Hand-over note, visit to a builder of arc-welding and sealing cells

The customer fits robots into cells that it sells to metalworking plants. Fitters load parts beside the running arm, so it wants a floor-mounted, five-axis robot arm that notices a person before it touches him. It will take 300 a year.

**What the arm must do**
- Carry 10 kg, tool included, with the centre of mass up to 120 mm ahead of the tool face and 100 mm off its axis.
- Reach 1,200 mm from the waist axis to the tool face, over 270 degrees of waist.
- Hold the tool pointing straight down with its face at any height from 600 to 1,100 mm above the floor.
- Turn at 60 deg/s in the three main axes and 100 deg/s in the wrist.
- Return to a taught point within 0.3 mm.
- Stay where it is, loaded, when the power fails.
- Notice a hand 100 mm away from either arm link, with sensing points no more than 50 mm apart.

**What it must fit**
- Floor plates with four M20 anchors on a 410 mm square.
- Tools with an ISO 9409-1-40-4-M6 face.
- The customer's own control cabinet, which has brushed DC servo amplifiers: three for 150 V and 6 A, two for 75 V and 2.7 A. It also supplies 24 V, 12 V and 5 V.
- A 950 mm doorway, through which the arm is wheeled upright. The plant's hoist lifts 400 kg.

The air holds weld fume, spatter and grinding dust. Plants run two shifts, and their own fitters must be able to change a motor without unbolting the robot from the floor.

We are a foundry and machine shop. Our board shop etches small rigid circuit boards only; anything larger has to come from outside.

---

**Ten kilograms at arm's length**

I start at the tool. Ten kilograms weigh 98 N. With the tool face 98 mm ahead of the bend axis, the load's centre is 218 mm out, so bending needs 98 × 0.218 = 21 N m and twisting needs 98 × 0.1 = 10 N m. If the twist is driven through the bend axis, the bend drive also has to take the twist's reaction, which makes 31 N m in the worst pose.

For reach I choose a 600 mm upper arm and an 820 mm forearm, with the shoulder 790 mm above the floor. Leaning 50 degrees forward, with the forearm 6 degrees down, the tool face is 600 × sin 50 + 918 × cos 6 = 1,373 mm out.

**Where the motors sit**

The obvious layout puts the elbow motor at the elbow. One main motor with reducer, brake and encoder weighs 10.9 kg, which adds 10.9 × 9.81 × 0.6 × sin 50 = 49 N m to the shoulder. It also leaves a drum on the side of the arm that the sensing cover must get round. I put both drives at the shoulder instead, facing each other on one axis. One swings the front link. The other swings a 200 mm crank, which lifts the forearm's tail through a rear link. The four make a parallelogram, so the forearm keeps its angle to the floor when only the shoulder moves.

The price is a limit: shoulder angle less elbow angle must stay between -40 and +44 degrees, or the links close on each other. Two switches and two urethane buffers guard that limit.

The wrist motors could sit in the forearm's nose. The pair with their reducers weighs 5.6 kg, or 45 N m about the elbow. I hang them on the crank's rear pivot, where they balance part of the forearm, and run roller chains up the rear link and along the forearm. All sprockets have 18 teeth, and crank and forearm stay parallel, so moving the shoulder or the elbow does not change the bend angle. Chains are less stiff than a motor at the joint, and what that costs in accuracy is still open.

**One drive, three times**

Link weights are estimates: front link 15.5 kg, rear link 7.5, forearm 11, wrist 2.3. The shoulder then holds 9.81 × (23 × 0.3 + 23.3 × 0.6) × sin 50 = 157 N m. The elbow holds about 9.81 × (10 × 1.04 + 2.3 × 0.82 + 11 × 0.31) = 154 N m with the forearm level, before the wrist drives' help.

The cabinet's 150 V amplifiers suit a 750 W brushed motor of 3.6 N m at 2,000 rpm. A size 45 strain-wave reducer of 160 to 1 gives 2,000 / 160 = 12.5 rpm, or 75 deg/s. After losses I count on 370 N m, under the reducer's 402, with peaks limited to 880. The 4 N m brake holds 4 × 160 = 640 N m at the joint. The waist takes the same cartridge, so housing, cap, hub and nut are each made 900 times a year. Each output hub runs in an 80 × 120 mm crossed-roller bearing.

The wrist has 150 W motors of 0.5 N m at 3,000 rpm, limited to 36 N m for bend and 15 for twist in steady work. The bend's reducer is 100 to 1. Bending also turns the cross shaft, so with both axes at 100 deg/s in the worse direction the twist drive must run at 200, and 100 to 1 would give it only 180. Its reducer is therefore 80 to 1: 3,000 / 80 = 37.5 rpm, or 225 deg/s, and 0.5 × 80 = 40 N m before losses. At the bend's 45 N m peak a chain pulls 45 / 0.0274 = 1.6 kN. A ground pair of mitre gears, module 2 with 20 teeth, turns the tool shaft.

The pin in the forearm's tail sees the elbow's peak at the worst link angle: 880 / (0.2 × cos 44) = 6.1 kN. Half of that, 12 mm out from each cheek, gives about 47 MPa in the 20 mm pin.

**Iron below, aluminium above**

Foot and drum are sand-cast iron, where mass does not load the drives. Fork, links and forearm are sand-cast A356 with 1.5 degrees of draft and 3 mm of stock on machined faces. Three hundred a year pays for patterns and cores, not for dies of that size. The crank arms are ductile iron, because the elbow's buffers strike one of them. Shafts, hubs and sprockets are turned from C45, and covers are spun or laser cut.

The waist motor hangs on the axis inside the foot. A motor beside the axis would need another gear stage and a bulge on the drum. A 250 × 310 mm crossed-roller bearing carries the shoulder, and the ring of room between the 100 mm waist shaft and the turntable's 200 mm bore lets the harness rise. The shaft joins two bearings, so a shim ground to the measured gap keeps either from straining the other.

Five 11 mm cables pass the stop finger in a cast duct, then run in a carrier of 27 links coiled round the shaft. It lasts for at least 168 degrees each way. The waist works to 150, trips a switch at 152 and meets its urethane stop at about 164.

**A cover that sees**

A contact mat reports a person only after the blow. I use pairs of infrared emitters and photodiodes, 478 in all. Rigid boards cannot follow a forearm tube of 74 mm radius, so 454 of the pairs sit on flexible polyimide circuits, stuck onto 0.7 mm polyester sheets. A circuit house supplies the circuits; our own shop makes the three 62 × 230 mm boards that scan them. The forearm's round end is two moulded ABS shells, which carry the other 24 pairs. The sheets stand on posts and are clamped between nuts, so they come off for repair.

**Building it and getting back in**

The waist drive and shaft are built into the drum, which is lowered onto the foot and screwed from below. Then come shim, turntable, carrier with harness, fork, crank and front link, both shoulder drives, rear link and wrist drives. The wrist is built on the bench, where its backlash is set, and slides into the forearm's slotted nose. The forearm is then pinned to both links. Chains follow, and the skin goes on last.

For service, a door at the rear of the foot reaches the waist motor: four screws free it and it passes the 208 × 236 mm window. The upper motors lie under covers that draw off with their plugged leads.

**Against the customer's list**

- Payload: met at the drives; bend 31 of 36 N m, twist 10 of 15, shoulder 157 and elbow 154 of 370.
- Reach: met, 1,373 mm. Waist: met, 300 degrees.
- Tool pointing down from 600 to 1,100 mm: met. The face gets down to 498 mm, and up to 1,292 with the forearm level.
- Speed: met, 75 deg/s in the main axes, 120 in bend and 225 in twist. When bend and twist both run at 100 in the worse direction, the twist drive needs 200 of its 225.
- Return within 0.3 mm: to be tested. The mitre gears' 0.04 mm of backlash at 20 mm radius is already 0.2 mm at a point 100 mm off the axis. What chains and reducers add must be summed first; if it exceeds 0.1 mm, the gears need less backlash.
- Holding without power: met by the brakes, as long as the chains are whole: 640 N m against 157 at the shoulder and 154 at the elbow, 1 × 100 = 100 against 31 in bend, and 1 × 80 = 80 against 10 in twist. A broken chain lets the wrist drop. Chain of this size breaks at 8.9 kN, over five times the 1.6 kN peak. The turnbuckles must not be weaker: their M5 rods, of class 8.8, break at 14.2 × 800 = 11.4 kN. Neither figure covers fatigue, which I still have to work out for chains and rods. Dust wears the chains, so the manual must have them measured every month, and replaced at 1% stretch or after a year at the latest.
- Hand at 100 mm: to be tested. Arc light may disturb it.
- Sensing points within 50 mm: met on the sheets, at 44 by 43 mm. Missed at the front sheet's window below the elbow, at the links' roots, between the two links, under the forearm near the elbow, on the flap behind the forearm's tail and across the wrist's slot. The shoulder, the motors and the tool are not covered at all. Safety laser scanners at the foot must stop the arm before it can reach anyone. They must watch sector by sector, with a safe reading of the waist's angle, so that a fitter can load on one side while the arm works on the other; that costs floor space. Where the scanners stand and how far each field reaches has still to be worked out, from the arm's measured stopping times. May the gaps then stay? I ask the customer.
- Anchors and tool face: met, with four 22 mm holes on a 410 mm square and four M6 threads on a 40 mm circle. Cabinet: met for power, the motors are rated for its voltages and currents; the boards that read the encoders and the skin are not part of this design, and who supplies them is to be settled with the customer. Doorway: met, 836 mm over the motor covers.
- Dust and two shifts: to be tested. The main reducers sit behind lip seals. The wrist's have one toward the motor only, and need another toward the sprocket. The chains are not sealed and the motors' brushes wear; the life of brushes and reducers has yet to be calculated.
- Hoist: about 350 kg by estimate, to be weighed.
- Motor change with the robot bolted down: met at the waist. Missed at the four upper motors: each brake comes away with its motor, so the arm must be propped first, as a label on each cover warns. A prop that suits any pose must come with the robot. It has to hold up to 157 N m at the shoulder, 154 at the elbow, 31 in bend and 10 in twist without bearing on the skin, and is still to be worked out.

Other weak spots are mine too. Spatter will strike the circuits and sensors, which lie outside the polyester, and mark the ABS, so the sheets need a shield that passes infrared, and a trial in a cell. The skin's leads run outside the drum, with a loop on the floor that must be kept clear. A fitter can trip on it, and that is a miss: the leads must run inside the drum. The harness's carrier is full, with 55 of its 57 mm taken, so they need one of their own, still to be sized. Each main gear housing is reamed for its dowels in place, so it stays with its seat for life. The twist has no hard stop and relies on its absolute encoder; it needs a limit that works without it.

The scanners, the waist's safe reading, the inner leads and the prop are not in the model that follows. Next:

1. Work out and add these four; release waits for all of them.
2. Hear the customer on the gaps and on who supplies the boards, also before release.
3. Add the wrist's seals, the twist's limit and the skin's shield, and finish the open sums and tests, before any arm is sold.

design.py (build123d, millimetres) builds the pieces and their assembly, and ends with product, the parts list, where each made piece names the folder of its shop programs. Its other words: bodies: what moves as one, the first standing still; joins: how the copies of a body hold; joints: a tree, each at 0 in the pose drawn; loops: pins that close a linkage; couples: gears, screws, belts and cables; cables: drawn only; order: each copy with the way it comes from, and how far; show: about six seconds of the product at work; stands: false if it is held, hung or bolted down; mounted: what a wall, door or bench holds; yearly: how many are made in a year; spec: the ratings, loads, sizes and flows of such a product; drives: what moves each axis; tools: tool points with their payload; tolerances: datums, sizes and fits that matter, by piece. Part 1 of 6:

FILE: design.py
"""Five-axis process robot with a parallelogram arm, a chain-driven wrist and an infrared proximity skin."""

import math
from contextlib import contextmanager
from functools import cache
from typing import NamedTuple

from build123d import *


# ---------------------------------------------------------------- ways of giving sizes

LOW = (Align.CENTER, Align.CENTER, Align.MIN)
HIGH = (Align.CENTER, Align.CENTER, Align.MAX)
COARSE = {3: 0.5, 4: 0.7, 5: 0.8, 6: 1, 8: 1.25, 10: 1.5, 12: 1.75}
CENTRE = [(0, 0)]


class Holes(NamedTuple):
    """Like holes that start on a face and run against its normal."""

    name: str
    face: Plane
    spots: list
    d: float
    depth: float
    kind: str = "drill"  # drill, tap, ream, bore (a fit) or mill (a clearance)
    head: tuple = ()  # counterbore: diameter, depth
    pitch: float = 0  # of a fine thread
    through: bool = False
    lead_in: bool = True  # of a bore

    @property
    def lead(self):
        return self.pitch or COARSE[self.d]

    @property
    def core(self):
        """The tap drill."""
        return round(10 * (self.d - self.lead)) / 10

    @property
    def drilled(self):
        """How deep the tap drill goes."""
        return self.depth + (0 if self.through else 2.5 * self.lead)


def polar(radius, angle):
    return radius * math.cos(math.radians(angle)), radius * math.sin(math.radians(angle))


def circle(diameter, count, start=0):
    return [polar(diameter / 2, start + 360 * k / count) for k in range(count)]


def corners(u, v, at=(0, 0)):
    return [(at[0] + a * u, at[1] + b * v) for a, b in ((1, 1), (-1, 1), (-1, -1), (1, -1))]


def up(z):
    return Plane.XY.offset(z)


def down(z):
    """An underside; its x is the piece's."""
    return Plane((0, 0, z), (1, 0, 0), (0, 0, -1))


def flank(x, y=0, z=0):
    """A side face at x, looking outward, with its origin on a pivot; its x is the piece's y."""
    return Plane((x, y, z), (0, 1, 0), (math.copysign(1, x), 0, 0))


def radial(radius, angle, z):
    """A face that touches a cylinder about z; its x is the piece's z."""
    return Plane((*polar(radius, angle), z), (0, 0, 1), (*polar(1, angle), 0))


def grease_port(face, depth):
    """A seat for a flush plug, and the way from it to the gears."""
    return [Holes("grease plug", face, CENTRE, 8, 11, "tap", pitch=1), Holes("grease way", face, CENTRE, 4, depth, through=True)]


# ---------------------------------------------------------------- axes

SHOULDER_Z = 790
UPPER_ARM = 600
FOREARM = 820
LEVER = 200  # crank, and the forearm's tail
TOOL_FACE = 98  # from the wrist axis, so that a wide tool clears the sensors on the dome
RANGES = {"waist": [-150, 150], "shoulder": [-45, 50], "elbow": [-25, 45], "bend": [-90, 90], "twist": [-185, 185]}
OVERTRAVEL, BUFFER_AT = 2, 4  # degrees past a range, where its switch trips and where the shoulder meets its buffers
SCISSOR = [-40, 44]  # the range of shoulder less elbow, which keeps the two links apart

DRAFT = 1.5
SLOPE = math.tan(math.radians(DRAFT))
STOCK = 3  # on machined faces of castings
PRINT = 30  # length of a core print
PLAY = 0.04  # off a spigot's diameter
PRESS = 0.04  # on the diameter of a pressed shaft
DOWEL_PLACE = 0.02  # the zone for the axes of two dowel holes that are reamed in one set-up
LEAD_IN = 0.6
EDGE_BREAK = 0.4  # round the machined faces of castings, where a hand meets them
CLAMP_GAP = 0.5  # a clamp ring or cap stands so far off its housing, and bears on the bearing alone, whatever the ring's width within its tolerance
FLOAT = 0.5  # end room in the seat of a bearing that does not locate its shaft

# ---------------------------------------------------------------- bought units, by their catalogue sizes


class Reducer(NamedTuple):
    """Strain wave cup set; the circular spline seats on z = 0 and the cup hangs below."""

    od: float
    width: float
    pcd: float
    hole: float
    length: float
    pitch_d: float
    boss: float
    bore: float
    boss_pcd: float
    boss_hole: float
    proud: float
    hub: float
    shaft: float
    key: float
    key_depth: float

    @property
    def cup(self):
        return self.length - self.width - self.proud

    @property
    def wall(self):
        return 0.012 * self.pitch_d

    @property
    def boss_t(self):
        return 7 * self.wall

    @property
    def top(self):
        return self.width + self.proud


class Brake(NamedTuple):
    od: float
    length: float
    pcd: float
    hole: float
    sleeve: float
    disc: float
    plate: float
    bore: float
    key: float
    key_depth: float
    hub: float
    hub_length: float


class Motor(NamedTuple):
    """Brushed DC servo; its face is z = 0 and the body lies above."""

    d: float
    length: float
    bell_d: float
    pilot: float
    pcd: float
    screw: float
    journal: float
    shoulder: float  # from the face to the wave generator
    end_screw: float
    brake_screw: float
    encoder_d: float
    encoder_shaft: float
    gear: Reducer
    brake: Brake


MAIN_GEAR = Reducer(155, 19, 140, 9, 58.5, 114.3, 72, 32, 54, 13.5, 8.2, 41.9, 19, 6, 2.8)
WRIST_GEAR = Reducer(85, 10, 75, 4.5, 37, 63.5, 40, 20, 30, 6.6, 5.2, 25.1, 11, 4, 1.8)
MAIN_RATIO, WRIST_RATIOS = 160, {"bend": 100, "twist": 80}  # bending also turns the twist's cross shaft, so the twist drive is the faster
MAIN_BRAKE = Brake(87, 36.3, 72, 4.3, 8, 6, 5, 14, 5, 2.3, 24, 18)
WRIST_BRAKE = Brake(56, 29, 48, 3.2, 5.5, 5, 3, 8, 2, 1, 14, 10)
MAIN_MOTOR = Motor(124, 112, 92, 80, 100, 6, 22, 16.5, 8, 4, 56, 8, MAIN_GEAR, MAIN_BRAKE)
WRIST_MOTOR = Motor(76, 108, 66, 44, 58, 4, 15, 15, 4, 3, 38, 6, WRIST_GEAR, WRIST_BRAKE)
MOTOR_PILOT, BELL_LENGTH = 3, 32
ENCODER_FLANGE, ENCODER_LENGTH, ENCODER_SET, SET_SCREW = 3, 22, 9, 4
MOTOR_SOCKET, MOTOR_PLUG, PLUG_NOSE, JACK_SCREW = (84, 100), (13, 30, 18), 8, (0, 10.5)  # on the rear bell, facing backward
PLUG_KEY = [(-4.5, -12), (4.5, -12, 3), (4.5, 6), (-4.5, 6)]

WAIST_BEARING = (250, 310, 25, 277.2, 9.5)  # bore, outside, width, rollers' circle, roller
CHEEK_BEARING = (80, 120, 16, 99, 6.1)
BALL = {"6816": (80, 100, 10), "6812": (60, 78, 10), "6205": (25, 52, 15), "6005": (25, 47, 12), "6004": (20, 42, 12), "6002": (15, 32, 9), "6902": (15, 28, 7)}
SEAT = {size: od - 0.02 for size, (_, od, _) in BALL.items()}  # N7, where the outer ring is pressed in
NEEDLE, NEEDLE_SEAT = (20, 26, 16), 25.98  # N6
HUB_SEAL, MAIN_SEAL, WRIST_SEAL, TOOL_SEAL = (90, 110, 12), (22, 35, 7), (15, 26, 7), (20, 30, 5)
CHAIN_PITCH, ROLLER, TEETH, TOOTH_WIDTH = 9.525, 6.35, 18, 5.3  # ISO 606 06B-1
SPROCKET_R = CHAIN_PITCH / 2 / math.sin(math.pi / TEETH)
SPROCKET_OD = 58
LOWER_CHAIN_X, UPPER_CHAIN_X = 25, 43
LOWER_BUCKLE = 210  # from the driving sprocket, so that it reaches neither sprocket; turning the tool brings it behind the hatch
MITRE_MODULE, MITRE_TEETH, MITRE_FACE, MITRE_FRONT, MITRE_BACK, MITRE_BACKLASH = 2, 20, 9, 14, 27, 0.04
SWITCH_LENGTH, LONG_SWITCH, SWITCH_GAP, SMALL_GAP, SWITCH_NUT = 50, 80, 2, 1.5, 4  # M12 x 1, and M8 x 1 on the wrist drives
SWITCH_PLUG = (15, 40, 8)  # M12 to IEC 61076-2-101: diameter, length, thread
GLAND_THREAD, GLAND_HEIGHT, GLAND_NUT = 9, 22, 3
M23_THREAD, M23_FLANGE, M23_CLAMP, M23_NUT, M23_MOUTH = (23, 28), (27, 2.5), (22, 18), (27, 4), (18, 10)  # a motor lead's receptacle: diameter and length of each part
LEAD_PLUG, LEAD_RING = (22, 44), (27, 18)
STOP_BUSH, HARNESS_BUSH = (25, 56, 20), (36, 46, 20)  # bore, outside, length
BUFFER, ELBOW_BUFFER, LINK_BUFFER, BUFFER_STUD = (30, 20), (35, 30), (40, 50), 10  # urethane, on an M8 stud: diameter, length
HYBRID, HARNESS_CABLES = 11, 5  # cables made for carriers, which bend to 5 diameters
CARRIER, CARRIER_WALLS, CARRIER_PITCH, CROSSBAR = (20, 73), (2.5, 8), 25, 11  # the cable carrier's section; its crossbars and side plates
GREASE_PLUG, NIPPLE = 8, (5.5, 7, 3, 16)  # DIN 906 M8 x 1: length; DIN 71412 A M6: thread, hexagon, its height, length
WASHER_M12, END_WASHER = (13, 24, 2.5), (5.5, 20, 3.5)
HARD_DOWEL = (8.01, 55)  # ISO 8734, 8 m6; it is shut in between the floor of a blind H7 hole and the motor flange
SHELLS = {"Socket": (63.5, 49.2, 57.2, 52), "Wrist socket": (57.2, 44.5, 50.8, 46.5)}  # MIL-C-5015 shells 36 and 32: flange, its holes, thread, barrel
SHELL_FLANGE, SHELL_FRONT, SHELL_REAR = 3.2, 19, 16
LARGE_WASHERS = {4: (4.3, 12, 1), 6: (6.4, 18, 1.6), 8: (8.4, 24, 2), 10: (10.5, 30, 2.5)}  # ISO 7093

# ---------------------------------------------------------------- main drive: one cartridge for waist, shoulder and elbow
# Stations along its axis, from the middle of the shoulder.

LINK_FACE, CRANK_IN, CRANK_OUT, CHEEK_IN, CHEEK_OUT = 82, 84, 116, 120, 183
HOUSING_IN, HOUSING_OUT, FLANGE_T = 133, 227, 10
BEARING_AT, FLEX_AT = 138, 162
SPLINE_AT = FLEX_AT + MAIN_GEAR.cup
HOUSING_D, HOUSING_BODY, HOUSING_PCD = 195, 160, 176
CAP_PCD = 140
O_RINGS = {"Flange O-ring": (MAIN_GEAR.od, 2), "Cap O-ring": (CHEEK_BEARING[1], 2), "Wrist O-ring": (WRIST_GEAR.od, 1.5)}  # bore, cord
O_RING_CORNER = {name: 1.4 * cord for name, (_, cord) in O_RINGS.items()}  # each is squeezed into a chamfer at its spigot's root
GLAND_LEAN = 22.5  # the glands look down and a little forward

_bore, _seat, _flange = CHEEK_BEARING[1] / 2, BEARING_AT + CHEEK_BEARING[2] - HOUSING_IN, CHEEK_OUT - HOUSING_IN
HOUSING_L = HOUSING_OUT - HOUSING_IN
# Turned outlines run anticlockwise in (radius, z); a third number is a chamfer, or a radius if it is negative.
GEAR_HOUSING = [(_bore, 0, O_RING_CORNER["Cap O-ring"] - CLAMP_GAP), ((HOUSING_BODY - 2 * PLAY) / 2, 0, 1), ((HOUSING_BODY - 2 * PLAY) / 2, _flange), (HOUSING_D / 2, _flange, LEAD_IN), (HOUSING_D / 2, HOUSING_L, 1.5),
                (MAIN_GEAR.od / 2, HOUSING_L, O_RING_CORNER["Flange O-ring"]), (MAIN_GEAR.od / 2, SPLINE_AT - HOUSING_IN), (_bore - 1, SPLINE_AT - HOUSING_IN, LEAD_IN), (_bore - 1, _seat + 8), (_bore - 5, _seat + 4), (_bore - 5, _seat), (_bore, _seat)]
HOUSING_SINK = 18
HOUSING_SCREWS = Holes("screws to the cheek", up(HOUSING_L), circle(HOUSING_PCD, 8, GLAND_LEAN), 6.6, HOUSING_OUT - CHEEK_OUT, head=(11, HOUSING_SINK), through=True)
HOUSING_FLANGE_TAPS = Holes("motor flange", up(HOUSING_L), circle(HOUSING_PCD, 4, 45), 6, 13, "tap")
HOUSING_SPLINE_TAPS = Holes("circular spline", up(SPLINE_AT - HOUSING_IN), circle(MAIN_GEAR.pcd, 12, 15), 8, 18, "tap")
HOUSING_CAP_TAPS = Holes("bearing cap", down(0), circle(CAP_PCD, 12), 6, 15.5, "tap")
# The dowel holes go through the housing, under the motor flange. They are reamed on into the drum or the cheek with the bare housing bolted in place, and the two stay a pair
HOUSING_DOWELS = Holes("dowels that take the torque", up(HOUSING_L), circle(HOUSING_PCD, 2, 90), 8, HOUSING_SCREWS.depth, "ream", head=(HOUSING_SCREWS.head[0], 30), through=True)
HOUSING_PORTS = [grease_port(radial(HOUSING_D / 2, angle, station - HOUSING_IN), HOUSING_D / 2 - r) for angle, station, r in ((180, 216, MAIN_GEAR.od / 2), (0, 189.5, _bore - 1))]  # fill and drain
GEAR_HOUSING_HOLES = [HOUSING_SCREWS, HOUSING_FLANGE_TAPS, HOUSING_SPLINE_TAPS, HOUSING_CAP_TAPS, HOUSING_DOWELS, *HOUSING_PORTS[0], *HOUSING_PORTS[1]]

CAP_T = HOUSING_IN - CHEEK_IN - CLAMP_GAP
BEARING_CAP = [(HUB_SEAL[1] / 2, 0, 1), (HOUSING_BODY / 2 - 1, 0, 1), (HOUSING_BODY / 2 - 1, CAP_T, LEAD_IN), (_bore - PLAY / 2, CAP_T), (_bore - PLAY / 2, BEARING_AT - CHEEK_IN, LEAD_IN),
               (52, BEARING_AT - CHEEK_IN), (52, HUB_SEAL[2] + 1), (HUB_SEAL[1] / 2, HUB_SEAL[2] + 1)]
CAP_SCREWS = Holes("cap screws", down(0), HOUSING_CAP_TAPS.spots, 6.6, CAP_T, head=(11, 6.5), through=True)

HUB_L, HUB_PILOT, HUB_PITCH = FLEX_AT - CRANK_OUT, 5, 1.5  # its end is threaded M80 x 1.5
_pilot = MAIN_GEAR.bore / 2
OUTPUT_HUB = [(0, HUB_PILOT + 1), (_pilot, HUB_PILOT + 1), (_pilot, 0, LEAD_IN), (HUB_SEAL[0] / 2, 0, 1.5), (HUB_SEAL[0] / 2, BEARING_AT - CRANK_OUT, LEAD_IN), (CHEEK_BEARING[0] / 2, BEARING_AT - CRANK_OUT),
              (CHEEK_BEARING[0] / 2, HUB_L, 1), (_pilot - PLAY / 2, HUB_L), (_pilot - PLAY / 2, HUB_L + HUB_PILOT, LEAD_IN), (0, HUB_L + HUB_PILOT)]
HUB_GROOVE = (38.8, BEARING_AT + CHEEK_BEARING[2] - CRANK_OUT - 0.5, 2.5)  # the thread's relief: radius, from, width
HUB_NUT_T = 7  # it clamps the bearing's inner ring against the hub's shoulder
HUB_NUT = [(CHEEK_BEARING[0] / 2, 0), (49, 0, 2), (49, HUB_NUT_T, LEAD_IN), (CHEEK_BEARING[0] / 2, HUB_NUT_T)]
HUB_NUT_HOLES = Holes("pin spanner", up(HUB_NUT_T), circle(88, 4), 4, HUB_NUT_T, through=True)
OUTPUT_BOLTS = circle(MAIN_GEAR.boss_pcd, 8)
HUB_HOLES = Holes("output bolts", up(HUB_L), OUTPUT_BOLTS, MAIN_GEAR.boss_hole, HUB_L, through=True)
MAIN_WASHER_T, WRIST_WASHER_T = 6.35, 2.66

TRUNNION_L = CRANK_OUT - LINK_FACE
TRUNNION = [(0, -HUB_PILOT), (_pilot - PLAY / 2, -HUB_PILOT, LEAD_IN), (_pilot - PLAY / 2, 0), (44, 0, LEAD_IN), (44, TRUNNION_L - BALL["6816"][2], LEAD_IN), (BALL["6816"][0] / 2, TRUNNION_L - BALL["6816"][2]),
            (BALL["6816"][0] / 2, TRUNNION_L, LEAD_IN), (_pilot - PLAY / 2, TRUNNION_L), (_pilot - PLAY / 2, TRUNNION_L + HUB_PILOT, LEAD_IN), (0, TRUNNION_L + HUB_PILOT)]
TRUNNION_HOLES = Holes("output bolts", up(TRUNNION_L), OUTPUT_BOLTS, MAIN_GEAR.boss_hole, TRUNNION_L, through=True)
STUB_COLLAR, STUB_PLAY, _stub = (36, 4), 0.1, _pilot - PLAY / 4  # the stub slides in, and the output hub shuts its collar in
CRANK_STUB = [(0, -BALL["6205"][2]), (BALL["6205"][0] / 2, -BALL["6205"][2], 1), (BALL["6205"][0] / 2, 0), (_stub, 0, LEAD_IN), (_stub, TRUNNION_L - STUB_COLLAR[1]), (STUB_COLLAR[0] / 2, TRUNNION_L - STUB_COLLAR[1], 0.3),
              (STUB_COLLAR[0] / 2, TRUNNION_L - STUB_PLAY, 0.3), (_stub, TRUNNION_L - STUB_PLAY), (_stub, TRUNNION_L + HUB_PILOT + 0.5, 1), (0, TRUNNION_L + HUB_PILOT + 0.5)]

COVER_D, COVER_L, COVER_T, COVER_RIM, COVER_PCD, COVER_CORNER, COVER_BEND = 140, 181, 1.52, 163, 153, 9, 2
COVER_GLAND = 101  # from its rim
COVER_SPOTS = circle(COVER_PCD, 4, 45)
COVER_LABEL = (90, 50, 0.2)  # it warns that the brake comes away with the motor
COVER_HOLES = [Holes("rim screws", up(COVER_L), COVER_SPOTS, 4.5, COVER_T, through=True), Holes("gland", radial(COVER_D / 2, 0, COVER_L - COVER_GLAND), CENTRE, 20.5, 4, through=True)]


def flange_outline(diameter, spigot, motor, seal):
    """A motor flange: it lies on its housing at z = 0, with the seal in the spigot."""
    r = (motor.gear.od - PLAY) / 2
    return [(seal[1] / 2, -spigot, LEAD_IN), (r, -spigot, LEAD_IN), (r, 0), (diameter / 2, 0, LEAD_IN), (diameter / 2, FLANGE_T, 1.5), (motor.pilot / 2, FLANGE_T, LEAD_IN), (motor.pilot / 2, FLANGE_T - MOTOR_PILOT - 0.5),
            (seal[0] / 2 + 2, FLANGE_T - MOTOR_PILOT - 0.5), (seal[0] / 2 + 2, seal[2] + 0.5 - spigot), (seal[1] / 2, seal[2] + 0.5 - spigot)]


MAIN_SPIGOT = 6
MOTOR_FLANGE = flange_outline(192, MAIN_SPIGOT, MAIN_MOTOR, MAIN_SEAL)
COVER_TAPS = Holes("motor cover", up(FLANGE_T), COVER_SPOTS, 4, 7, "tap")
FLANGE_SCREWS = Holes("screws to the housing", up(FLANGE_T), HOUSING_FLANGE_TAPS.spots, 6.6, FLANGE_T, head=(11, 5), through=True)
MOTOR_SCREWS = Holes("motor screws", up(FLANGE_T), circle(MAIN_MOTOR.pcd, 4, 45), 6.6, FLANGE_T + MAIN_SPIGOT, through=True)
MOTOR_FLANGE_HOLES = [FLANGE_SCREWS, MOTOR_SCREWS, COVER_TAPS]

# ---------------------------------------------------------------- foot, drum and waist

FOOT_D, FOOT_H, FOOT_WALL, FOOT_DECK, FOOT_MOUTH = 474, 290, 16, 24, 280  # its mouth leaves room for a socket on the switches' nuts and a key in the grease plugs
SOLE, SOLE_T, SOLE_CORNER, ANCHORS = 496, 30, 45, 205
BAY_X, BAY_W, BAY_H, BAY_WINDOW, BAY_AT = 306, 204, 218, (140, 100), 140
# The door is at the rear. With four screws out, the waist's motor unit drops 45 clear of its reducer and passes the window upright, flange and all
DOOR_Y, DOOR_W, DOOR_H, DOOR_SILL, DOOR_WINDOW, DOOR_SIZE = 252, 272, 278, 18, (208, 236), (240, 260)
DOOR_AT = DOOR_SILL + DOOR_WINDOW[1] / 2
DRUM_PCD, HARNESS_D, DUCT_R, DUCT_ANGLE = 340, HARNESS_BUSH[1], 176.5, 45
HARNESS_AT = polar(DUCT_R, DUCT_ANGLE)
BAY_FACE = Plane((BAY_X - SLOPE * BAY_AT, 0, BAY_AT), (0, 1, 0), (1, 0, SLOPE))
DOOR_FACE = Plane((0, DOOR_Y - SLOPE * DOOR_AT, DOOR_AT), (-1, 0, 0), (0, 1, SLOPE))
PLATE_SIZE, PLATE_T, SOCKET_SPOTS = (168, 128), 2.66, {"Socket": (-36, 12), "Wrist socket": (36, 12)}
SOCKET_SCREWS = [spot for name, at in SOCKET_SPOTS.items() for spot in corners(SHELLS[name][1] / 2, SHELLS[name][1] / 2, at)]
EARTH_AT, EARTH_NUT, LOCK_WASHER = (0, -36), 5.2, (6.1, 11.8, 1.6)  # M6 earth stud, washers to DIN 127
LUG_T, LUG_SLEEVE = 0.8, (11, 21.5, 2)  # its sleeve: from, to, height of the wire
FOOT_ANCHORS = Holes("M20 floor anchors", down(0), corners(ANCHORS, ANCHORS), 22, SOLE_T, through=True)
FOOT_PILOT = Holes("drum pilot", up(FOOT_H), CENTRE, FOOT_MOUTH, FOOT_DECK, "bore", through=True)
FOOT_DRUM_SCREWS = Holes("drum screws, from below", up(FOOT_H), circle(DRUM_PCD, 8, 22.5), 13.5, FOOT_DECK, through=True)
FOOT_HARNESS = Holes("harness", up(FOOT_H), [HARNESS_AT], HARNESS_D, FOOT_DECK, "mill", through=True)
FOOT_PLATE_TAPS = Holes("connector plate", BAY_FACE, corners(77, 57), 5, 9, "tap")
FOOT_DOOR_TAPS = Holes("service door", DOOR_FACE, corners(112, 116) + [(-112, 0), (112, 0)], 5, 9, "tap")
FOOT_HOLES = [FOOT_ANCHORS, FOOT_PILOT, FOOT_DRUM_SCREWS, FOOT_HARNESS, FOOT_PLATE_TAPS, FOOT_DOOR_TAPS]

DRUM_D, DRUM_H, SKIRT_D, SKIRT_T = 404, 251, 486, 11
DRUM_WALL, DRUM_WEB, DRUM_SPIGOT, DRUM_THROAT, DRUM_RIM = 11, 26, 5, 296, 362
RACE_Z = 196  # the waist bearing's seat, above the foot
RACE_PLAY = 0.1  # in the drum's seat; the waist shaft centres the turntable before the outer ring is clamped
RING_T, RING_SCREWS, OUTER_PCD, INNER_PCD = 13, 16, 330, 226
RACE_TOP = RACE_Z + WAIST_BEARING[2] - CLAMP_GAP
_foot, _neck = DRUM_D / 2, DRUM_D / 2 - SLOPE * (DRUM_H - SKIRT_T) * 0.7
DRUM_OUTSIDE = [(SKIRT_D / 2, SKIRT_T, -5), (_foot, SKIRT_T + 3, -6), (_neck, DRUM_H, -7)]
DRUM_ROOM = [(DRUM_THROAT / 2, RACE_Z - 12, -4), (_neck - DRUM_WALL + 1, RACE_Z - 16, -6), (_foot - DRUM_WALL, DRUM_WEB, -12)]
DRUM_SEAT = [(DRUM_RIM / 2, DRUM_H, 1), (DRUM_RIM / 2, RACE_TOP), ((WAIST_BEARING[1] + RACE_PLAY) / 2, RACE_TOP, 1), ((WAIST_BEARING[1] + RACE_PLAY) / 2, RACE_Z), (DRUM_THROAT / 2, RACE_Z)]
DRUM_SOLE = [(HOUSING_BODY / 2, DRUM_WEB), (HOUSING_BODY / 2, 0, 1), (FOOT_MOUTH / 2 - 4, 0), (FOOT_MOUTH / 2 - 4, -DRUM_SPIGOT), (FOOT_MOUTH / 2 - PLAY, -DRUM_SPIGOT, 1), (FOOT_MOUTH / 2 - PLAY, 0), (SKIRT_D / 2, 0, 1)]
DRUM = DRUM_SOLE + DRUM_OUTSIDE + DRUM_SEAT + DRUM_ROOM
DRUM_LEAN = (_foot - _neck) / (DRUM_H - SKIRT_T - 3)


def drum_wall(angle, z):
    """An upright face that touches the drum's outside."""
    return radial(_foot - DRUM_LEAN * (z - SKIRT_T - 3), angle, z)


# The stop arm points forward at waist 0. Its half disc covers the home switch on one side of 0, so that the side is known at power-up. A dog under its finger
# trips an overtravel switch just past either end of the range, and the finger meets the bush on the stop pin 11.7 degrees later, when the brake has stopped the axis.
# The arm lies in the stack between both waist bearings, and is ground flat and parallel
STOP_ARM, STOP_ARM_T, STOP_HUB_R, STOP_DISC_R, STOP_HOME, STOP_R, STOP_D, STOP_HEAD, SWITCH_R = (153, 28), 12, 70, 120, -90, 150, 30, (36, 5), 113
DOG, DOG_T, DOG_SINK = 22, 9.53, 11.2  # the countersink is for ISO 10642 M5
WAIST_TRIP = RANGES["waist"][1] + OVERTRAVEL + round(math.degrees(math.asin(DOG / 2 / SWITCH_R)), 1)
STOP_DOG_TAP = Holes("dog", down(0), [(SWITCH_R, 0)], 5, STOP_ARM_T, "tap", through=True)
# The harness rises past the stop finger inside a cast duct, and goes on in a cable carrier that lies on its side on a steel floor. The carrier runs from a pad on the drum's wall
# along that wall, turns inward in a half circle, and runs back round the waist shaft, to which its other end is screwed. The half circle rolls along at a quarter of the waist's speed,
# and the inner run lasts for 168 degrees of waist
DUCT, DUCT_WALL = (29, 56), 5
SHELF_Z, SHELF_T, SHELF_ARC, LUG_R, LUG_ARC = 91, 8, (104, 436), 128, 28  # the shelf's gap passes the stop bush; four lugs take the floor's screws
TRAY_T, TRAY_R, TRAY_SEAM, TRAY_NOTCH, TRAY_ANGLES = 3.42, (52, 186), 0.4, (159, 24), (45, 135, 225, 315)  # four quadrants, so that they pass the drum's throat
TRAY_SCREW_R, TRAY_SPREAD = 138, (-9, 9)
TRAY_SPOTS = [polar(TRAY_SCREW_R, a) for a in TRAY_SPREAD]
TRAY_SCREWS = Holes("screws", up(TRAY_T), TRAY_SPOTS, 5.5, TRAY_T, through=True)
DRUM_TRAY_TAPS = Holes("carrier floor", up(SHELF_Z), [polar(TRAY_SCREW_R, middle + a) for middle in TRAY_ANGLES for a in TRAY_SPREAD], 5, SHELF_T, "tap", through=True)
CARRIER_R, CARRIER_END, CARRIER_BEND, CARRIER_LINKS = (61.3, 177.3), 90, 227, 27  # radii of both runs; angles of the turning end and of the half circle at waist 0
CARRIER_Z = SHELF_Z + TRAY_T + 0.5
CARRIER_ROWS = [CARRIER_WALLS[1] / 2, CARRIER[1] - CARRIER_WALLS[1] / 2]


def on_carrier(run):
    """A point of the carrier's middle line, at a distance from its turning end."""
    inner, outer = CARRIER_R
    bend, start = (outer - inner) / 2, CARRIER_END - math.degrees(CARRIER_PITCH / 2 / inner)
    past = run - inner * math.radians(CARRIER_BEND - start)
    if past <= 0:
        return Vector(polar(inner, start + math.degrees(run / inner)))
    if past >= math.pi * bend:
        return Vector(polar(outer, CARRIER_BEND - math.degrees((past - math.pi * bend) / outer)))
    return Vector(polar(inner + bend, CARRIER_BEND)) + Vector(polar(bend, CARRIER_BEND + 180 - math.degrees(past / bend)))


CARRIER_PINS = [on_carrier(k * CARRIER_PITCH) for k in range(CARRIER_LINKS + 1)]
CARRIER_PLANES = [Plane((p + q) / 2, q - p, (0, 0, 1)) for p, q in zip(CARRIER_PINS, CARRIER_PINS[1:])]
CARRIER_START = math.degrees(math.atan2(CARRIER_PLANES[-1].origin.Y, CARRIER_PLANES[-1].origin.X))
CARRIER_PAD = CARRIER_PLANES[-1].origin.length + CARRIER[0] / 2
CARRIER_SCREWS = Holes("screws to the shaft", radial(CARRIER_PLANES[0].origin.length + CARRIER[0] / 2, CARRIER_END, 0), [(z, 0) for z in CARRIER_ROWS], 4.5, CARRIER[0], through=True)
CARRIER_INSERTS = Holes("inserts", radial(CARRIER_PAD, CARRIER_START, 0), CARRIER_SCREWS.spots, 4, 10, "tap")
DRUM_CARRIER_SCREWS = [Holes("carrier screw", drum_wall(CARRIER_START, CARRIER_Z + z), CENTRE, 4.5, DRUM_WALL + 3, through=True) for z in CARRIER_ROWS]
# Through a hatch at the rear the carrier is unscrewed, and drawn out link by link
DRUM_HATCH_AT, DRUM_WINDOW, DRUM_HATCH, DRUM_HATCH_R = (90, 133), (140, 82), (52, 106), 200.8  # angle and height; the cover's arc and height, and its radius
DRUM_HATCH_FRAME = drum_wall(*DRUM_HATCH_AT).location * Rot(0, math.degrees(math.atan(DRUM_LEAN)), 0) * Pos(0, 0, -DRUM_HATCH_R) * Rot(0, -90, 0) * Rot(180, 0, 0)
DRUM_HATCH_HOLES = [Holes("screws", radial(DRUM_HATCH_R + COVER_T, a, 0), [(-46, 0), (46, 0)], 5.5, COVER_T, through=True) for a in (-23.5, 23.5)]
DRUM_HATCH_TAPS = [h._replace(name="hatch", face=Plane(DRUM_HATCH_FRAME * h.face.offset(-COVER_T).location), d=5, depth=DRUM_WALL + 2, kind="tap") for h in DRUM_HATCH_HOLES]
NIPPLE_FACE = drum_wall(101, RACE_Z + WAIST_BEARING[2] / 2)  # it feeds the groove round the waist bearing
DRUM_GREASE = [Holes("grease nipple", NIPPLE_FACE, CENTRE, 6, 8, "tap"), Holes("grease way", NIPPLE_FACE, CENTRE, 4, math.hypot(NIPPLE_FACE.origin.X, NIPPLE_FACE.origin.Y) - WAIST_BEARING[1] / 2, through=True)]
DRUM_FOOT_TAPS = Holes("screws from the foot", down(0), FOOT_DRUM_SCREWS.spots, 12, DRUM_WEB, "tap", through=True)
DRUM_DRIVE_TAPS = Holes("waist drive", down(0), HOUSING_SCREWS.spots, 6, 16, "tap")
DRUM_SWITCHES = Holes("home and overtravel switches", down(0), [polar(SWITCH_R, a - STOP_HOME) for a in (-WAIST_TRIP, 180, WAIST_TRIP)], 12, DRUM_WEB, "tap", pitch=1, through=True)
DRUM_STOP = Holes("stop pin", down(0), [polar(STOP_R, 180 - STOP_HOME)], STOP_D, DRUM_WEB, "bore", through=True, lead_in=False)
DRUM_STOP_HEAD = Holes("head of the stop pin", down(-DRUM_SPIGOT), DRUM_STOP.spots, STOP_HEAD[0] + 1, DRUM_SPIGOT + STOP_HEAD[1] + 0.5, "mill")
DRUM_DOWELS = Holes("waist drive dowels", down(0), HOUSING_DOWELS.spots, 8, 12.5, "ream")
DRUM_RING_TAPS = Holes("outer clamp ring", up(RACE_TOP), circle(OUTER_PCD, RING_SCREWS), 6, 17, "tap")
DRUM_TOOLING = Holes("tooling holes", down(0), circle(240, 3, 90), 9, DRUM_WEB, through=True)
DRUM_HOLES = [DRUM_TOOLING, DRUM_FOOT_TAPS, DRUM_DRIVE_TAPS, DRUM_DOWELS, DRUM_SWITCHES, DRUM_STOP, DRUM_STOP_HEAD, DRUM_RING_TAPS, DRUM_TRAY_TAPS, *DRUM_CARRIER_SCREWS, *DRUM_HATCH_TAPS, *DRUM_GREASE]

OUTER_RING = [(143, 0, LEAD_IN), (175, 0, LEAD_IN), (175, RING_T, 1), (143, RING_T, 1)]
OUTER_RING_SCREWS = Holes("clamp screws", up(RING_T), DRUM_RING_TAPS.spots, 6.6, RING_T, head=(11, 6.5), through=True)
INNER_RING = [(98, 0, 1), (134, 0, 1), (134, RING_T, LEAD_IN), (98, RING_T, LEAD_IN)]
INNER_RING_SCREWS = Holes("clamp screws", down(0), circle(INNER_PCD, RING_SCREWS), 6.6, RING_T, through=True)
STOP_ARM_Z = CHEEK_OUT - CRANK_OUT  # on the output hub, above the foot
WAIST_SWITCH_TOPS = [STOP_ARM_Z - SWITCH_GAP - dog for dog in (DOG_T, 0, DOG_T)]
STOP_SEAT, STOP_NECK = STOP_ARM_Z - 4, STOP_BUSH[0] + 0.8  # the bush is stretched over the neck
STOP_PIN = [(0, 0.5), (STOP_HEAD[0] / 2, 0.5, LEAD_IN), (STOP_HEAD[0] / 2, STOP_HEAD[1] + 0.5, 0.3), ((STOP_D + PRESS) / 2, STOP_HEAD[1] + 0.5), ((STOP_D + PRESS) / 2, DRUM_WEB), (STOP_D / 2 - 0.2, DRUM_WEB + 2),
            (STOP_D / 2 - 0.2, STOP_SEAT, 0.3), (STOP_NECK / 2, STOP_SEAT), (STOP_NECK / 2, STOP_SEAT + STOP_BUSH[2] + 1, 1), (0, STOP_SEAT + STOP_BUSH[2] + 1)]

FORK_Z, TABLE_D, TABLE_DISC, TABLE_WEB, TABLE_PILOT = FOOT_H + DRUM_H + 3, 352, 18, 22, 40
TABLE_H = FORK_Z - FOOT_H - RACE_Z
TURNTABLE = [(TABLE_PILOT / 2, TABLE_H - TABLE_WEB, LEAD_IN), (100, TABLE_H - TABLE_WEB), (100, CLAMP_GAP, 1), ((WAIST_BEARING[0] - PLAY) / 2, CLAMP_GAP, 1), ((WAIST_BEARING[0] - PLAY) / 2, WAIST_BEARING[2]), (134, WAIST_BEARING[2], LEAD_IN),
             (134, TABLE_H - TABLE_DISC), (TABLE_D / 2, TABLE_H - TABLE_DISC, 1), (TABLE_D / 2, TABLE_H, 1), (TABLE_PILOT / 2, TABLE_H, LEAD_IN)]
FORK_BOLTS, FORK_DOWELS, RISER_AT, RISER_D = corners(80, 139), [(-112, 0), (112, 0)], (60, 43), 44
TABLE_SHAFT_SCREWS = Holes("waist shaft", up(TABLE_H), circle(76, 6), 11, TABLE_WEB, head=(18, 10.5), through=True)
TABLE_SHAFT_DOWELS = Holes("waist shaft dowels", up(TABLE_H), circle(76, 2, 90), 10, TABLE_WEB, "ream", through=True)
TABLE_FORK_TAPS = Holes("fork bolts", up(TABLE_H), FORK_BOLTS, 12, TABLE_DISC, "tap", through=True)
TABLE_DOWELS = Holes("fork dowels", up(TABLE_H), FORK_DOWELS, 10, 14, "ream")
TABLE_RING_TAPS = Holes("inner clamp ring", down(CLAMP_GAP), INNER_RING_SCREWS.spots, 6, 17, "tap")
TABLE_ACCESS = Holes("key access", up(TABLE_H), DRUM_RING_TAPS.spots, 11, TABLE_DISC, through=True)
TABLE_HARNESS = Holes("harness", up(TABLE_H), [RISER_AT], HARNESS_D, TABLE_WEB, "mill", through=True)
TURNTABLE_HOLES = [TABLE_SHAFT_SCREWS, TABLE_SHAFT_DOWELS, TABLE_FORK_TAPS, TABLE_DOWELS, TABLE_RING_TAPS, TABLE_ACCESS, TABLE_HARNESS]

WAIST_ORIGIN = FOOT_H + CHEEK_OUT  # height of the waist cartridge's station 0; it hangs below
WAIST_SHIM_T = 4  # ground at assembly to the measured gap, 3.5 to 4.5, within 0.01 and parallel, so that neither waist bearing strains the other
SHAFT_Z, SHAFT_R, SHAFT_FOOT = FOOT_H + STOP_ARM_Z + STOP_ARM_T, 50, (HUB_SEAL[0] / 2, 8)
SHAFT_L, SHAFT_PILOT, SHAFT_SPIGOT = FORK_Z - TABLE_WEB - WAIST_SHIM_T - SHAFT_Z, STOP_ARM_T + HUB_PILOT, WAIST_SHIM_T + 8
WAIST_SHAFT = [(10, -SHAFT_PILOT, LEAD_IN), (_pilot - PLAY / 2, -SHAFT_PILOT, LEAD_IN), (_pilot - PLAY / 2, 0), (SHAFT_FOOT[0], 0, 1), SHAFT_FOOT, (SHAFT_R, SHAFT_FOOT[1], 1),
               (SHAFT_R, SHAFT_L, 1), (TABLE_PILOT / 2 - PLAY / 2, SHAFT_L), (TABLE_PILOT / 2 - PLAY / 2, SHAFT_L + SHAFT_SPIGOT, 1), (10, SHAFT_L + SHAFT_SPIGOT, LEAD_IN)]
WAIST_SHAFT_HOLES = [Holes("output bolts", down(0), OUTPUT_BOLTS, 12, 19, "tap"), Holes("turntable", up(SHAFT_L), TABLE_SHAFT_SCREWS.spots, 10, 17, "tap"),
                     Holes("dowels that take the torque", up(SHAFT_L), TABLE_SHAFT_DOWELS.spots, 10, 12.5, "ream")]
SHAFT_CARRIER_TAPS = Holes("carrier", radial(SHAFT_R, CARRIER_END, FOOT_H + CARRIER_Z - SHAFT_Z), CARRIER_SCREWS.spots, 4, 11.5, "tap")

# ---------------------------------------------------------------- shoulder fork; its origin is on the turntable

AXIS_H = SHOULDER_Z - FORK_Z
FORK_FLANGE_D, FORK_LEDGE, FORK_DEPTH, FORK_CORNER, FORK_BLEND = 364, 12, 101, 14, 10
SEAT_D, SEAT_AT = 125, corners(98, 170)  # back spot faces for the four bolts
FORK_ROWS = [(5, 141), (AXIS_H - 24, 182)]  # height, half width
FORK_FLOOR, FORK_WALL, FORK_FRONT_H, FORK_REAR_H, FORK_WINDOW = 26, 12, 194, 80, (180, 96, 120)
FORK_LEAN = (FORK_ROWS[1][1] - FORK_ROWS[0][1]) / (FORK_ROWS[1][0] - FORK_ROWS[0][0])
FORK_FRONT = Plane((0, -FORK_DEPTH, 0), (1, 0, 0), (0, -1, 0))


def fork_side(side, y, z):
    """The slanted outer face of a cheek at y, z."""
    x = FORK_ROWS[0][1] + FORK_LEAN * (z - FORK_ROWS[0][0]) - SLOPE * abs(y)
    return Plane((side * x, y, z), z_dir=(side, math.copysign(SLOPE, y), -FORK_LEAN))


# Each motor lead is plugged into a receptacle of the harness, which is put through the cheek from inside; a switch lead passes a gland between them.
FORK_PORTS = {(side, y): fork_side(side, y, 62) for side in (-1, 1) for y in (-56, -18, 56)}
FORK_GLANDS = {(side, y): face for (side, y), face in FORK_PORTS.items() if abs(y) < FORK_DEPTH / 2}
FORK_RECEPTACLES = [Holes("receptacle", face, CENTRE, M23_THREAD[0] + 0.5, FORK_WALL * abs(face.z_dir.X), through=True) for spot, face in FORK_PORTS.items() if spot not in FORK_GLANDS]
FORK_CLIP_TAP = Holes("clip of the rear skin lead", Plane((-140, 0, AXIS_H), (1, 0, 0), (0, *polar(1, 55))).offset(HOUSING_D / 2), CENTRE, 4, 8, "tap")
FORK_BORES = [Holes("drive cartridge", flank(side * CHEEK_OUT, 0, AXIS_H), CENTRE, HOUSING_BODY, CHEEK_OUT - CHEEK_IN, "bore", through=True) for side in (-1, 1)]
FORK_DRIVE_TAPS = [Holes("cartridge screws", flank(side * CHEEK_OUT, 0, AXIS_H), circle(HOUSING_PCD, 8), 6, 16, "tap") for side in (-1, 1)]
FORK_GLAND_TAPS = [Holes("gland", face, CENTRE, 20, FORK_WALL + 2, "tap", pitch=1.5, through=True) for face in FORK_GLANDS.values()]
FORK_COVER_TAPS = Holes("front cover", FORK_FRONT, corners(77, 64, (0, 118)), 5, FORK_WALL, "tap", through=True)
FORK_DOWEL_HOLES = [Holes("cartridge dowels", flank(side * CHEEK_OUT, 0, AXIS_H), circle(HOUSING_PCD, 2, -side * GLAND_LEAN), 8, 12.5, "ream") for side in (-1, 1)]
LIFT_X, LIFT_BOSS, LIFT_H = 146, 32, 21  # the robot is lifted by two eye bolts M12, DIN 580, in place of the plugs
FORK_LIFT_TAPS = Holes("eye bolts", up(AXIS_H + HOUSING_BODY / 2 + LIFT_H), [(-LIFT_X, 0), (LIFT_X, 0)], 12, LIFT_H, "tap", through=True)
# Two posts on the floor carry the shoulder's buffers, in a window of the front link's hub
STOP_POSTS, STOP_POST_T, STOP_POST_FOOT, STOP_POST_ROOT, STOP_POST_HEAD, STOP_POST_NECK, STOP_POST_SCREW = (-20, 20), 25.4, (70, 20), 30, 12, 120, 54
BUFFER_R, STOP_FLOOR, LEDGE = 61, 42, 14  # from the axis down to the buffers, and to the notch's floor; the ledges' thickness
BUFFER_Z, BUFFER_FACE = AXIS_H - FORK_FLOOR - BUFFER_R, STOP_POST_HEAD + BUFFER[1]
STOP_POST_HOLES = [Holes("screws", Plane((0, STOP_POST_FOOT[1], STOP_POST_T / 2), (1, 0, 0), (0, 1, 0)), [(-STOP_POST_SCREW, 0), (STOP_POST_SCREW, 0)], 13.5, STOP_POST_FOOT[1], through=True),
                   Holes("buffers", Plane((STOP_POST_HEAD, BUFFER_Z, STOP_POST_T / 2), z_dir=(1, 0, 0)), CENTRE, 8, 2 * STOP_POST_HEAD, "tap", through=True)]
# The elbow has a stout post of its own under the crank. One buffer meets the underside of the crank's neck, the other a radial face of its hub. At 880 N m they bear 9 and 12 MPa;
# the rotor's 50 J squeezes them by a quarter
CRANK_BAR, ELBOW_POST_X, ELBOW_POST_FOOT, ELBOW_POST_ROOT, ELBOW_POST_SCREW = 78, (CRANK_IN + CRANK_OUT) / 2, (87, 24), 42, 76
ELBOW_STOPS, ELBOW_LEVERS, CRANK_STOP_FACE = (RANGES["elbow"][0] - 5, RANGES["elbow"][1] + 12), (98, 74), -167  # where the buffers are met; their levers; the face's angle on the crank


def elbow_seat(angle, lever, normal, drop):
    """Where a buffer is screwed to the post. The crank's face runs at an angle and passes the axis at a drop; normal: the way that it presses."""
    middle = Vector(0, AXIS_H - FORK_FLOOR, STOP_POST_T / 2) + Vector(polar(lever, angle)) + Vector(polar(drop + ELBOW_BUFFER[1], angle + normal))
    return Plane(middle, (*polar(1, angle), 0), (*polar(-1, angle + normal), 0))


ELBOW_SEATS = [elbow_seat(ELBOW_STOPS[0], ELBOW_LEVERS[0], -90, CRANK_BAR / 2), elbow_seat(CRANK_STOP_FACE + ELBOW_STOPS[1], ELBOW_LEVERS[1], 90, 0)]
ELBOW_POST_SCREWS = Holes("screws", Plane((0, ELBOW_POST_FOOT[1], STOP_POST_T / 2), (1, 0, 0), (0, 1, 0)), [(-ELBOW_POST_SCREW, 0), (ELBOW_POST_SCREW, 0)], 13.5, ELBOW_POST_FOOT[1], through=True)
ELBOW_BUFFER_TAPS = [Holes("buffer", face, CENTRE, 8, BUFFER_STUD + 2, "tap") for face in ELBOW_SEATS]
# Shoulder and elbow each have one cam and two switches. One switch is covered all through the range and drops out past either end;
# the other is covered on one side of 0 only, so that homing knows its way, and can bring both axes toward 0 together
TRACKS, SWITCH_LEAN = {"elbow": -100, "shoulder": -52}, 23.5  # each switch leans so far from straight below the axis
CAMS = {axis: [-90 + lean - RANGES[axis][1] - OVERTRAVEL, -90 + lean - RANGES[axis][0] + OVERTRAVEL] for axis, lean in (("shoulder", -SWITCH_LEAN), ("elbow", SWITCH_LEAN))}  # degrees from the rear, upward
BRACKET_X, BRACKET_SPAN = sum(TRACKS.values()) / 2, TRACKS["shoulder"] - TRACKS["elbow"]
BRACKET_W, BRACKET_T, BRACKET_Y, BRACKET_TOE, BRACKET_R, BRACKET_TIP, BRACKET_SCREW = 76, 2.66, 25, 3, 122, 15, 13
SENSOR_BOX, SENSOR_BOX_AT, SENSOR_BOX_BASE, SENSOR_BOX_SCREWS = (30, 96, 22), (58, -28), 10, [(0, -42), (0, 42)]  # it gathers the leads of eight switches
SENSOR_BOX_PORTS = corners(7.5, 17) + corners(7.5, 30)
FORK_BRACKET_TAPS = Holes("switch brackets", down(0), corners(BRACKET_SPAN / 2, BRACKET_SCREW, (BRACKET_X, 0)), 6, FORK_FLOOR, "tap", through=True)
FORK_BOX_TAPS = Holes("sensor box", down(0), [(SENSOR_BOX_AT[0] + u, -SENSOR_BOX_AT[1] - v) for u, v in SENSOR_BOX_SCREWS], 4, FORK_FLOOR, "tap", through=True)
FORK_POST_TAPS = Holes("stop posts", down(0), [(x, y) for x in STOP_POSTS for y, _ in STOP_POST_HOLES[0].spots] + [(ELBOW_POST_X, y) for y, _ in ELBOW_POST_SCREWS.spots], 12, FORK_FLOOR, "tap", through=True)
FORK_SOLE_HOLES = [Holes("fork bolts", down(0), FORK_BOLTS, 13.5, FORK_LEDGE, through=True), Holes("dowel", down(0), FORK_DOWELS[:1], 10, 12, "ream"),
                   Holes("harness", down(0), [(RISER_AT[0], -RISER_AT[1])], RISER_D, FORK_FLOOR, "mill", through=True)]
# One dowel places the fork. The other only clocks it, in a slot that points at the first, so that their distance may scatter
FORK_SLOT_FACE, FORK_SLOT = down(0).shift_origin(FORK_DOWELS[1]), (FORK_SOLE_HOLES[1].d + PLAY, 14, FORK_SOLE_HOLES[1].depth)  # width, length, depth
FORK_HOLES = [*FORK_BORES, *FORK_DRIVE_TAPS, *FORK_DOWEL_HOLES, *FORK_GLAND_TAPS, *FORK_RECEPTACLES, FORK_CLIP_TAP, FORK_COVER_TAPS, FORK_LIFT_TAPS, FORK_BRACKET_TAPS, FORK_BOX_TAPS, FORK_POST_TAPS, *FORK_SOLE_HOLES]

PANEL_W, PANEL_Z, PANEL_CORNER, PANEL_T = 238, (42, 234), 36, 1.9
JUNCTION_SIZE, JUNCTION_BASE, CLIP_AT = (46, 54, 26), 6, (-61, 122)

HUB_R = 82  # of the front link's root and the crank's
CAM_R = HUB_R + DOG_T
CAM_SCREWS = (CAMS["shoulder"][0] + 15, CAMS["shoulder"][1] - 15)
CAM_HOLES = [Holes("screw", radial(CAM_R, angle, DOG / 2), CENTRE, 5.5, DOG_T, through=True) for angle in CAM_SCREWS]

# ---------------------------------------------------------------- crank; z runs outward and x to the rear pivot

CRANK_T, CRANK_END_R, CRANK_FILLET = CRANK_OUT - CRANK_IN, 76, 14
# The tie bar is pressed into the crank up to its shoulder, and the follower sits on a fitted journal; each arm has its three bores made in one set-up
TIE_AT, TIE_D, TIE_JOURNALS, TIE_PRESS, TIE_SINK = (113, -12), 40, {1: 32, -1: 24}, 0.06, 13
TOOLING_SPOTS = [(0, 66), (113, 24)]
NECK_D, WRIST_PCD = 66, 106
CRANK_DOG = 155  # on the follower, in front; no switch reads it


def crank_rim(side, angle):
    x, y = polar(1, side * angle)
    r = HUB_R - SLOPE * CRANK_T / 2
    return Plane((r * x, r * y, CRANK_T / 2), Vector(-SLOPE * x, -SLOPE * y, 1), (x, y, SLOPE))


def crank_holes(side):
    face, end, tie = up(CRANK_T), Plane((LEVER, 0, CRANK_T)), [(TIE_AT[0], side * TIE_AT[1])]
    own = {1: [Holes("stub", face, CENTRE, MAIN_GEAR.bore, CRANK_T, "bore", through=True, lead_in=False), Holes("collar", face, CENTRE, STUB_COLLAR[0] + 0.5, STUB_COLLAR[1], "mill"), Holes("output bolts", face, OUTPUT_BOLTS, 12, 21, "tap")],
           -1: [Holes("trunnion", face, CENTRE, 94, CRANK_T, "mill", through=True), Holes("bearing", face, CENTRE, SEAT["6816"], BALL["6816"][2] + FLOAT, "bore"), Holes("washer", face, tie, 32, TIE_SINK, "mill")]}
    return [Holes("tie bar", face, tie, TIE_JOURNALS[side], CRANK_T, "bore", through=True, lead_in=False), *own[side],
            Holes("wrist drive", end, CENTRE, NECK_D, CRANK_T, "bore", through=True), Holes("wrist drive screws", end, circle(WRIST_PCD, 6), 6, 16, "tap")]


def tooling_holes(side):
    return Holes("tooling holes", up(CRANK_T), [(x, side * y) for x, y in TOOLING_SPOTS], 9, CRANK_T, through=True)


def crank_dog_taps(side):
    return [Holes("dog", crank_rim(side, CRANK_DOG), CENTRE, 5, 12, "tap")] * (side < 0)


TIE_END, _fitted, _pressed = CRANK_OUT - TIE_SINK - 0.5, (TIE_JOURNALS[-1] - PLAY / 2) / 2, (TIE_JOURNALS[1] + TIE_PRESS) / 2
TIE_BAR = [(0, -TIE_END), (_fitted, -TIE_END, 1), (_fitted, -CRANK_IN), (TIE_D / 2, -CRANK_IN, 1), (TIE_D / 2, CRANK_IN, 1), (_pressed, CRANK_IN), (_pressed, CRANK_OUT - 3), (_pressed - 0.6, CRANK_OUT - 0.5), (0, CRANK_OUT - 0.5)]
TIE_TAP = Holes("tie screw", down(-TIE_END), CENTRE, 10, 25, "tap")

# ---------------------------------------------------------------- links; each has its origin on its lower pivot

WALL, LINK_CORNER, EAR_R, EAR_IN = 8, 14, 41, 66
PIVOT_AT, BOSS_FACE = 68, 62  # inner face of the pivot bearings, and the forearm's bosses
PIVOT_OUT = PIVOT_AT + BALL["6004"][2]
FRONT_Y, REAR_Y, FRONT_HALF = -68, 42, 95
FRONT_ROWS = [(20, 78, -44), (62, 78, -50), (76, 78.5, -61), (88, 80.5, -67), (100, 85.5, FRONT_Y), (114, 91.5, FRONT_Y), (132, FRONT_HALF, FRONT_Y), (UPPER_ARM + EAR_R + 2, FRONT_HALF, FRONT_Y)]  # height, half width, front
FRONT_ROOM = [(30, 57, -34), (66, 58, -42), (96, 72, FRONT_Y + WALL), (140, FRONT_HALF - WALL, FRONT_Y + WALL), (420, FRONT_HALF - WALL, FRONT_Y + WALL), (530, FRONT_HALF - WALL, -43), (566, 60, -26)]
FRONT_NOTCH, HUB_HALF, HUB_WALL, HUB_PAD = 430, 79, 59, 104
MOUTH_Z, MOUTH_HALF, MOUTH_CORNER, RIB = (102, 158), 76, 26, 14  # the two windows in the root
PORT_AT, PORT_SIZE = (42, 68), (32, 24)
LINK_DOG = (-66, 177)  # x, angle; no switch reads it
HUB_TAB = (26, 66, 27, 47, 2)  # the raised pad under the right port: x from, to, z from, to, height
HUB_WINDOW = 38  # half width of the window under the hub, whose ends are the ledges that meet the buffers
# Two switches in the hub see the tie bar just past either end of SCISSOR; 2 degrees later the rear link meets two buffers on the front link's back
SCISSOR_X, SCISSOR_LEAD, LINK_BUFFERS = 50, 6, [(-45, 138), (45, 138)]
SCISSOR_TIP = round(math.hypot(*TIE_AT) - TIE_D / 2 - SWITCH_GAP, 1)
SCISSOR_SWITCHES = [round(math.degrees(math.atan2(TIE_AT[1], TIE_AT[0]))) - end - math.copysign(OVERTRAVEL + SCISSOR_LEAD, end) for end in SCISSOR]
FRONT_FACE = Plane((0, FRONT_Y, 0), (1, 0, 0), (0, -1, 0))
SKIN_PLUG_AT, SKIN_PLUG = 118, (30, 32, 12)


def hub_rim(x, angle):
    return Plane((x, *polar(HUB_R, angle)), (1, 0, 0), (0, *polar(1, angle)))


def ear_holes(face):
    return [Holes("spacer", face, CENTRE, 36, abs(face.origin.X) - EAR_IN + 1, "mill", through=True), Holes("pivot bearing", face, CENTRE, SEAT["6004"], abs(face.origin.X) - PIVOT_AT, "bore")]


EAR_FACE = FRONT_HALF - 3
FRONT_LINK_HOLES = [Holes("trunnion pilot", flank(-LINK_FACE), CENTRE, MAIN_GEAR.bore, LINK_FACE - HUB_WALL, "bore", through=True), Holes("output bolts", flank(-LINK_FACE), OUTPUT_BOLTS, 12, LINK_FACE - HUB_WALL + 1, "tap", through=True),
                    Holes("stub", flank(LINK_FACE), CENTRE, 44, LINK_FACE - HUB_WALL, "mill", through=True), Holes("stub bearing", flank(LINK_FACE), CENTRE, SEAT["6205"], BALL["6205"][2] + FLOAT, "bore"),
                    *[h for side in (-1, 1) for h in (Holes("spot face", flank(side * (FRONT_HALF + 1), 0, UPPER_ARM), CENTRE, 54, FRONT_HALF + 1 - EAR_FACE, "mill"), *ear_holes(flank(side * EAR_FACE, 0, UPPER_ARM)))]]
LINK_BUFFER_TAPS = Holes("buffers", Plane((0, REAR_Y, 0), (-1, 0, 0), (0, 1, 0)), LINK_BUFFERS, 8, WALL + 1, "tap", through=True)
SCISSOR_TAPS = [Holes("switch", hub_rim(SCISSOR_X, angle), CENTRE, 12, 16, "tap", pitch=1, through=True) for angle in SCISSOR_SWITCHES]
FRONT_LINK_TAPS = [Holes("dog", hub_rim(*LINK_DOG), CENTRE, 5, 12, "tap"), *[Holes("cam", hub_rim(TRACKS["shoulder"], angle), CENTRE, 5, 12, "tap", through=True) for angle in CAM_SCREWS],
                   *SCISSOR_TAPS, LINK_BUFFER_TAPS, Holes("skin plug", FRONT_FACE, [(0, SKIN_PLUG_AT)], 4, WALL + 1, "tap", through=True)]

REAR_HALF, REAR_DEPTH, BARREL_R, BARREL_WALL, REAR_NOTCH = 78, 43, 58, 64, 478
REAR_WALL, REAR_HATCH = 7, (68, 110, 128)  # width, length, middle
BARREL_FLAT = 52  # flats that a vise can grip
REAR_BACK = Plane((0, REAR_DEPTH, 0), (-1, 0, 0), (0, 1, 0))
HATCH_T, HATCH_LAP = 1.52, 16
HATCH_SPOTS = corners(REAR_HATCH[0] / 2 + HATCH_LAP / 2, REAR_HATCH[1] / 2 - HATCH_LAP / 2)
REAR_LINK_HOLES = [h for side in (-1, 1) for h in (Holes("neck", flank(side * PIVOT_OUT), CENTRE, 72, PIVOT_OUT - BARREL_WALL, "mill", through=True),
                                                   Holes("neck bearing", flank(side * PIVOT_OUT), CENTRE, SEAT["6812"], BALL["6812"][2], "bore"), *ear_holes(flank(side * PIVOT_OUT, 0, UPPER_ARM)))]
REAR_HATCH_TAPS = Holes("hatch", REAR_BACK.shift_origin((0, REAR_DEPTH, REAR_HATCH[2])), HATCH_SPOTS, 4, REAR_WALL, "tap", through=True)

# A pivot pin slides in from the right, h5 under the needles, and is tight only for the last 10 mm before its collar meets the forearm.
# Its left end is flush with the bearing, so that the end screw does not draw the forearm's cheeks together
PIN_D, PIN_COLLAR, PIN_LAND, PIN_ENDS = BALL["6004"][0], 27, 10, (-PIVOT_OUT, PIVOT_OUT - 0.2)
PIN_RUN, PIN_TIGHT = PIN_D - 0.005, PIN_D + 0.03
PIVOT_PIN = [(0, PIN_ENDS[0]), (PIN_RUN / 2 - 1.2, PIN_ENDS[0]), (PIN_RUN / 2, PIN_ENDS[0] + 3), (PIN_RUN / 2, BOSS_FACE - PIN_LAND - 1), (PIN_TIGHT / 2, BOSS_FACE - PIN_LAND), (PIN_TIGHT / 2, BOSS_FACE), (PIN_COLLAR / 2, BOSS_FACE, 0.3),
             (PIN_COLLAR / 2, PIVOT_AT, 0.3), (PIN_RUN / 2, PIVOT_AT), (PIN_RUN / 2, PIN_ENDS[1], 1), (0, PIN_ENDS[1])]
PIN_TAPS = [Holes("end screw", face, CENTRE, 8, 17, "tap") for face in (down(PIN_ENDS[0]), up(PIN_ENDS[1]))]


def sleeve(bore, outside, length):
    return [(bore / 2, 0, 0.3), (outside / 2, 0, 0.3), (outside / 2, length, 0.3), (bore / 2, length, 0.3)]


PIVOT_SPACER = sleeve(PIN_D + 0.2, PIN_COLLAR, PIVOT_AT - BOSS_FACE)
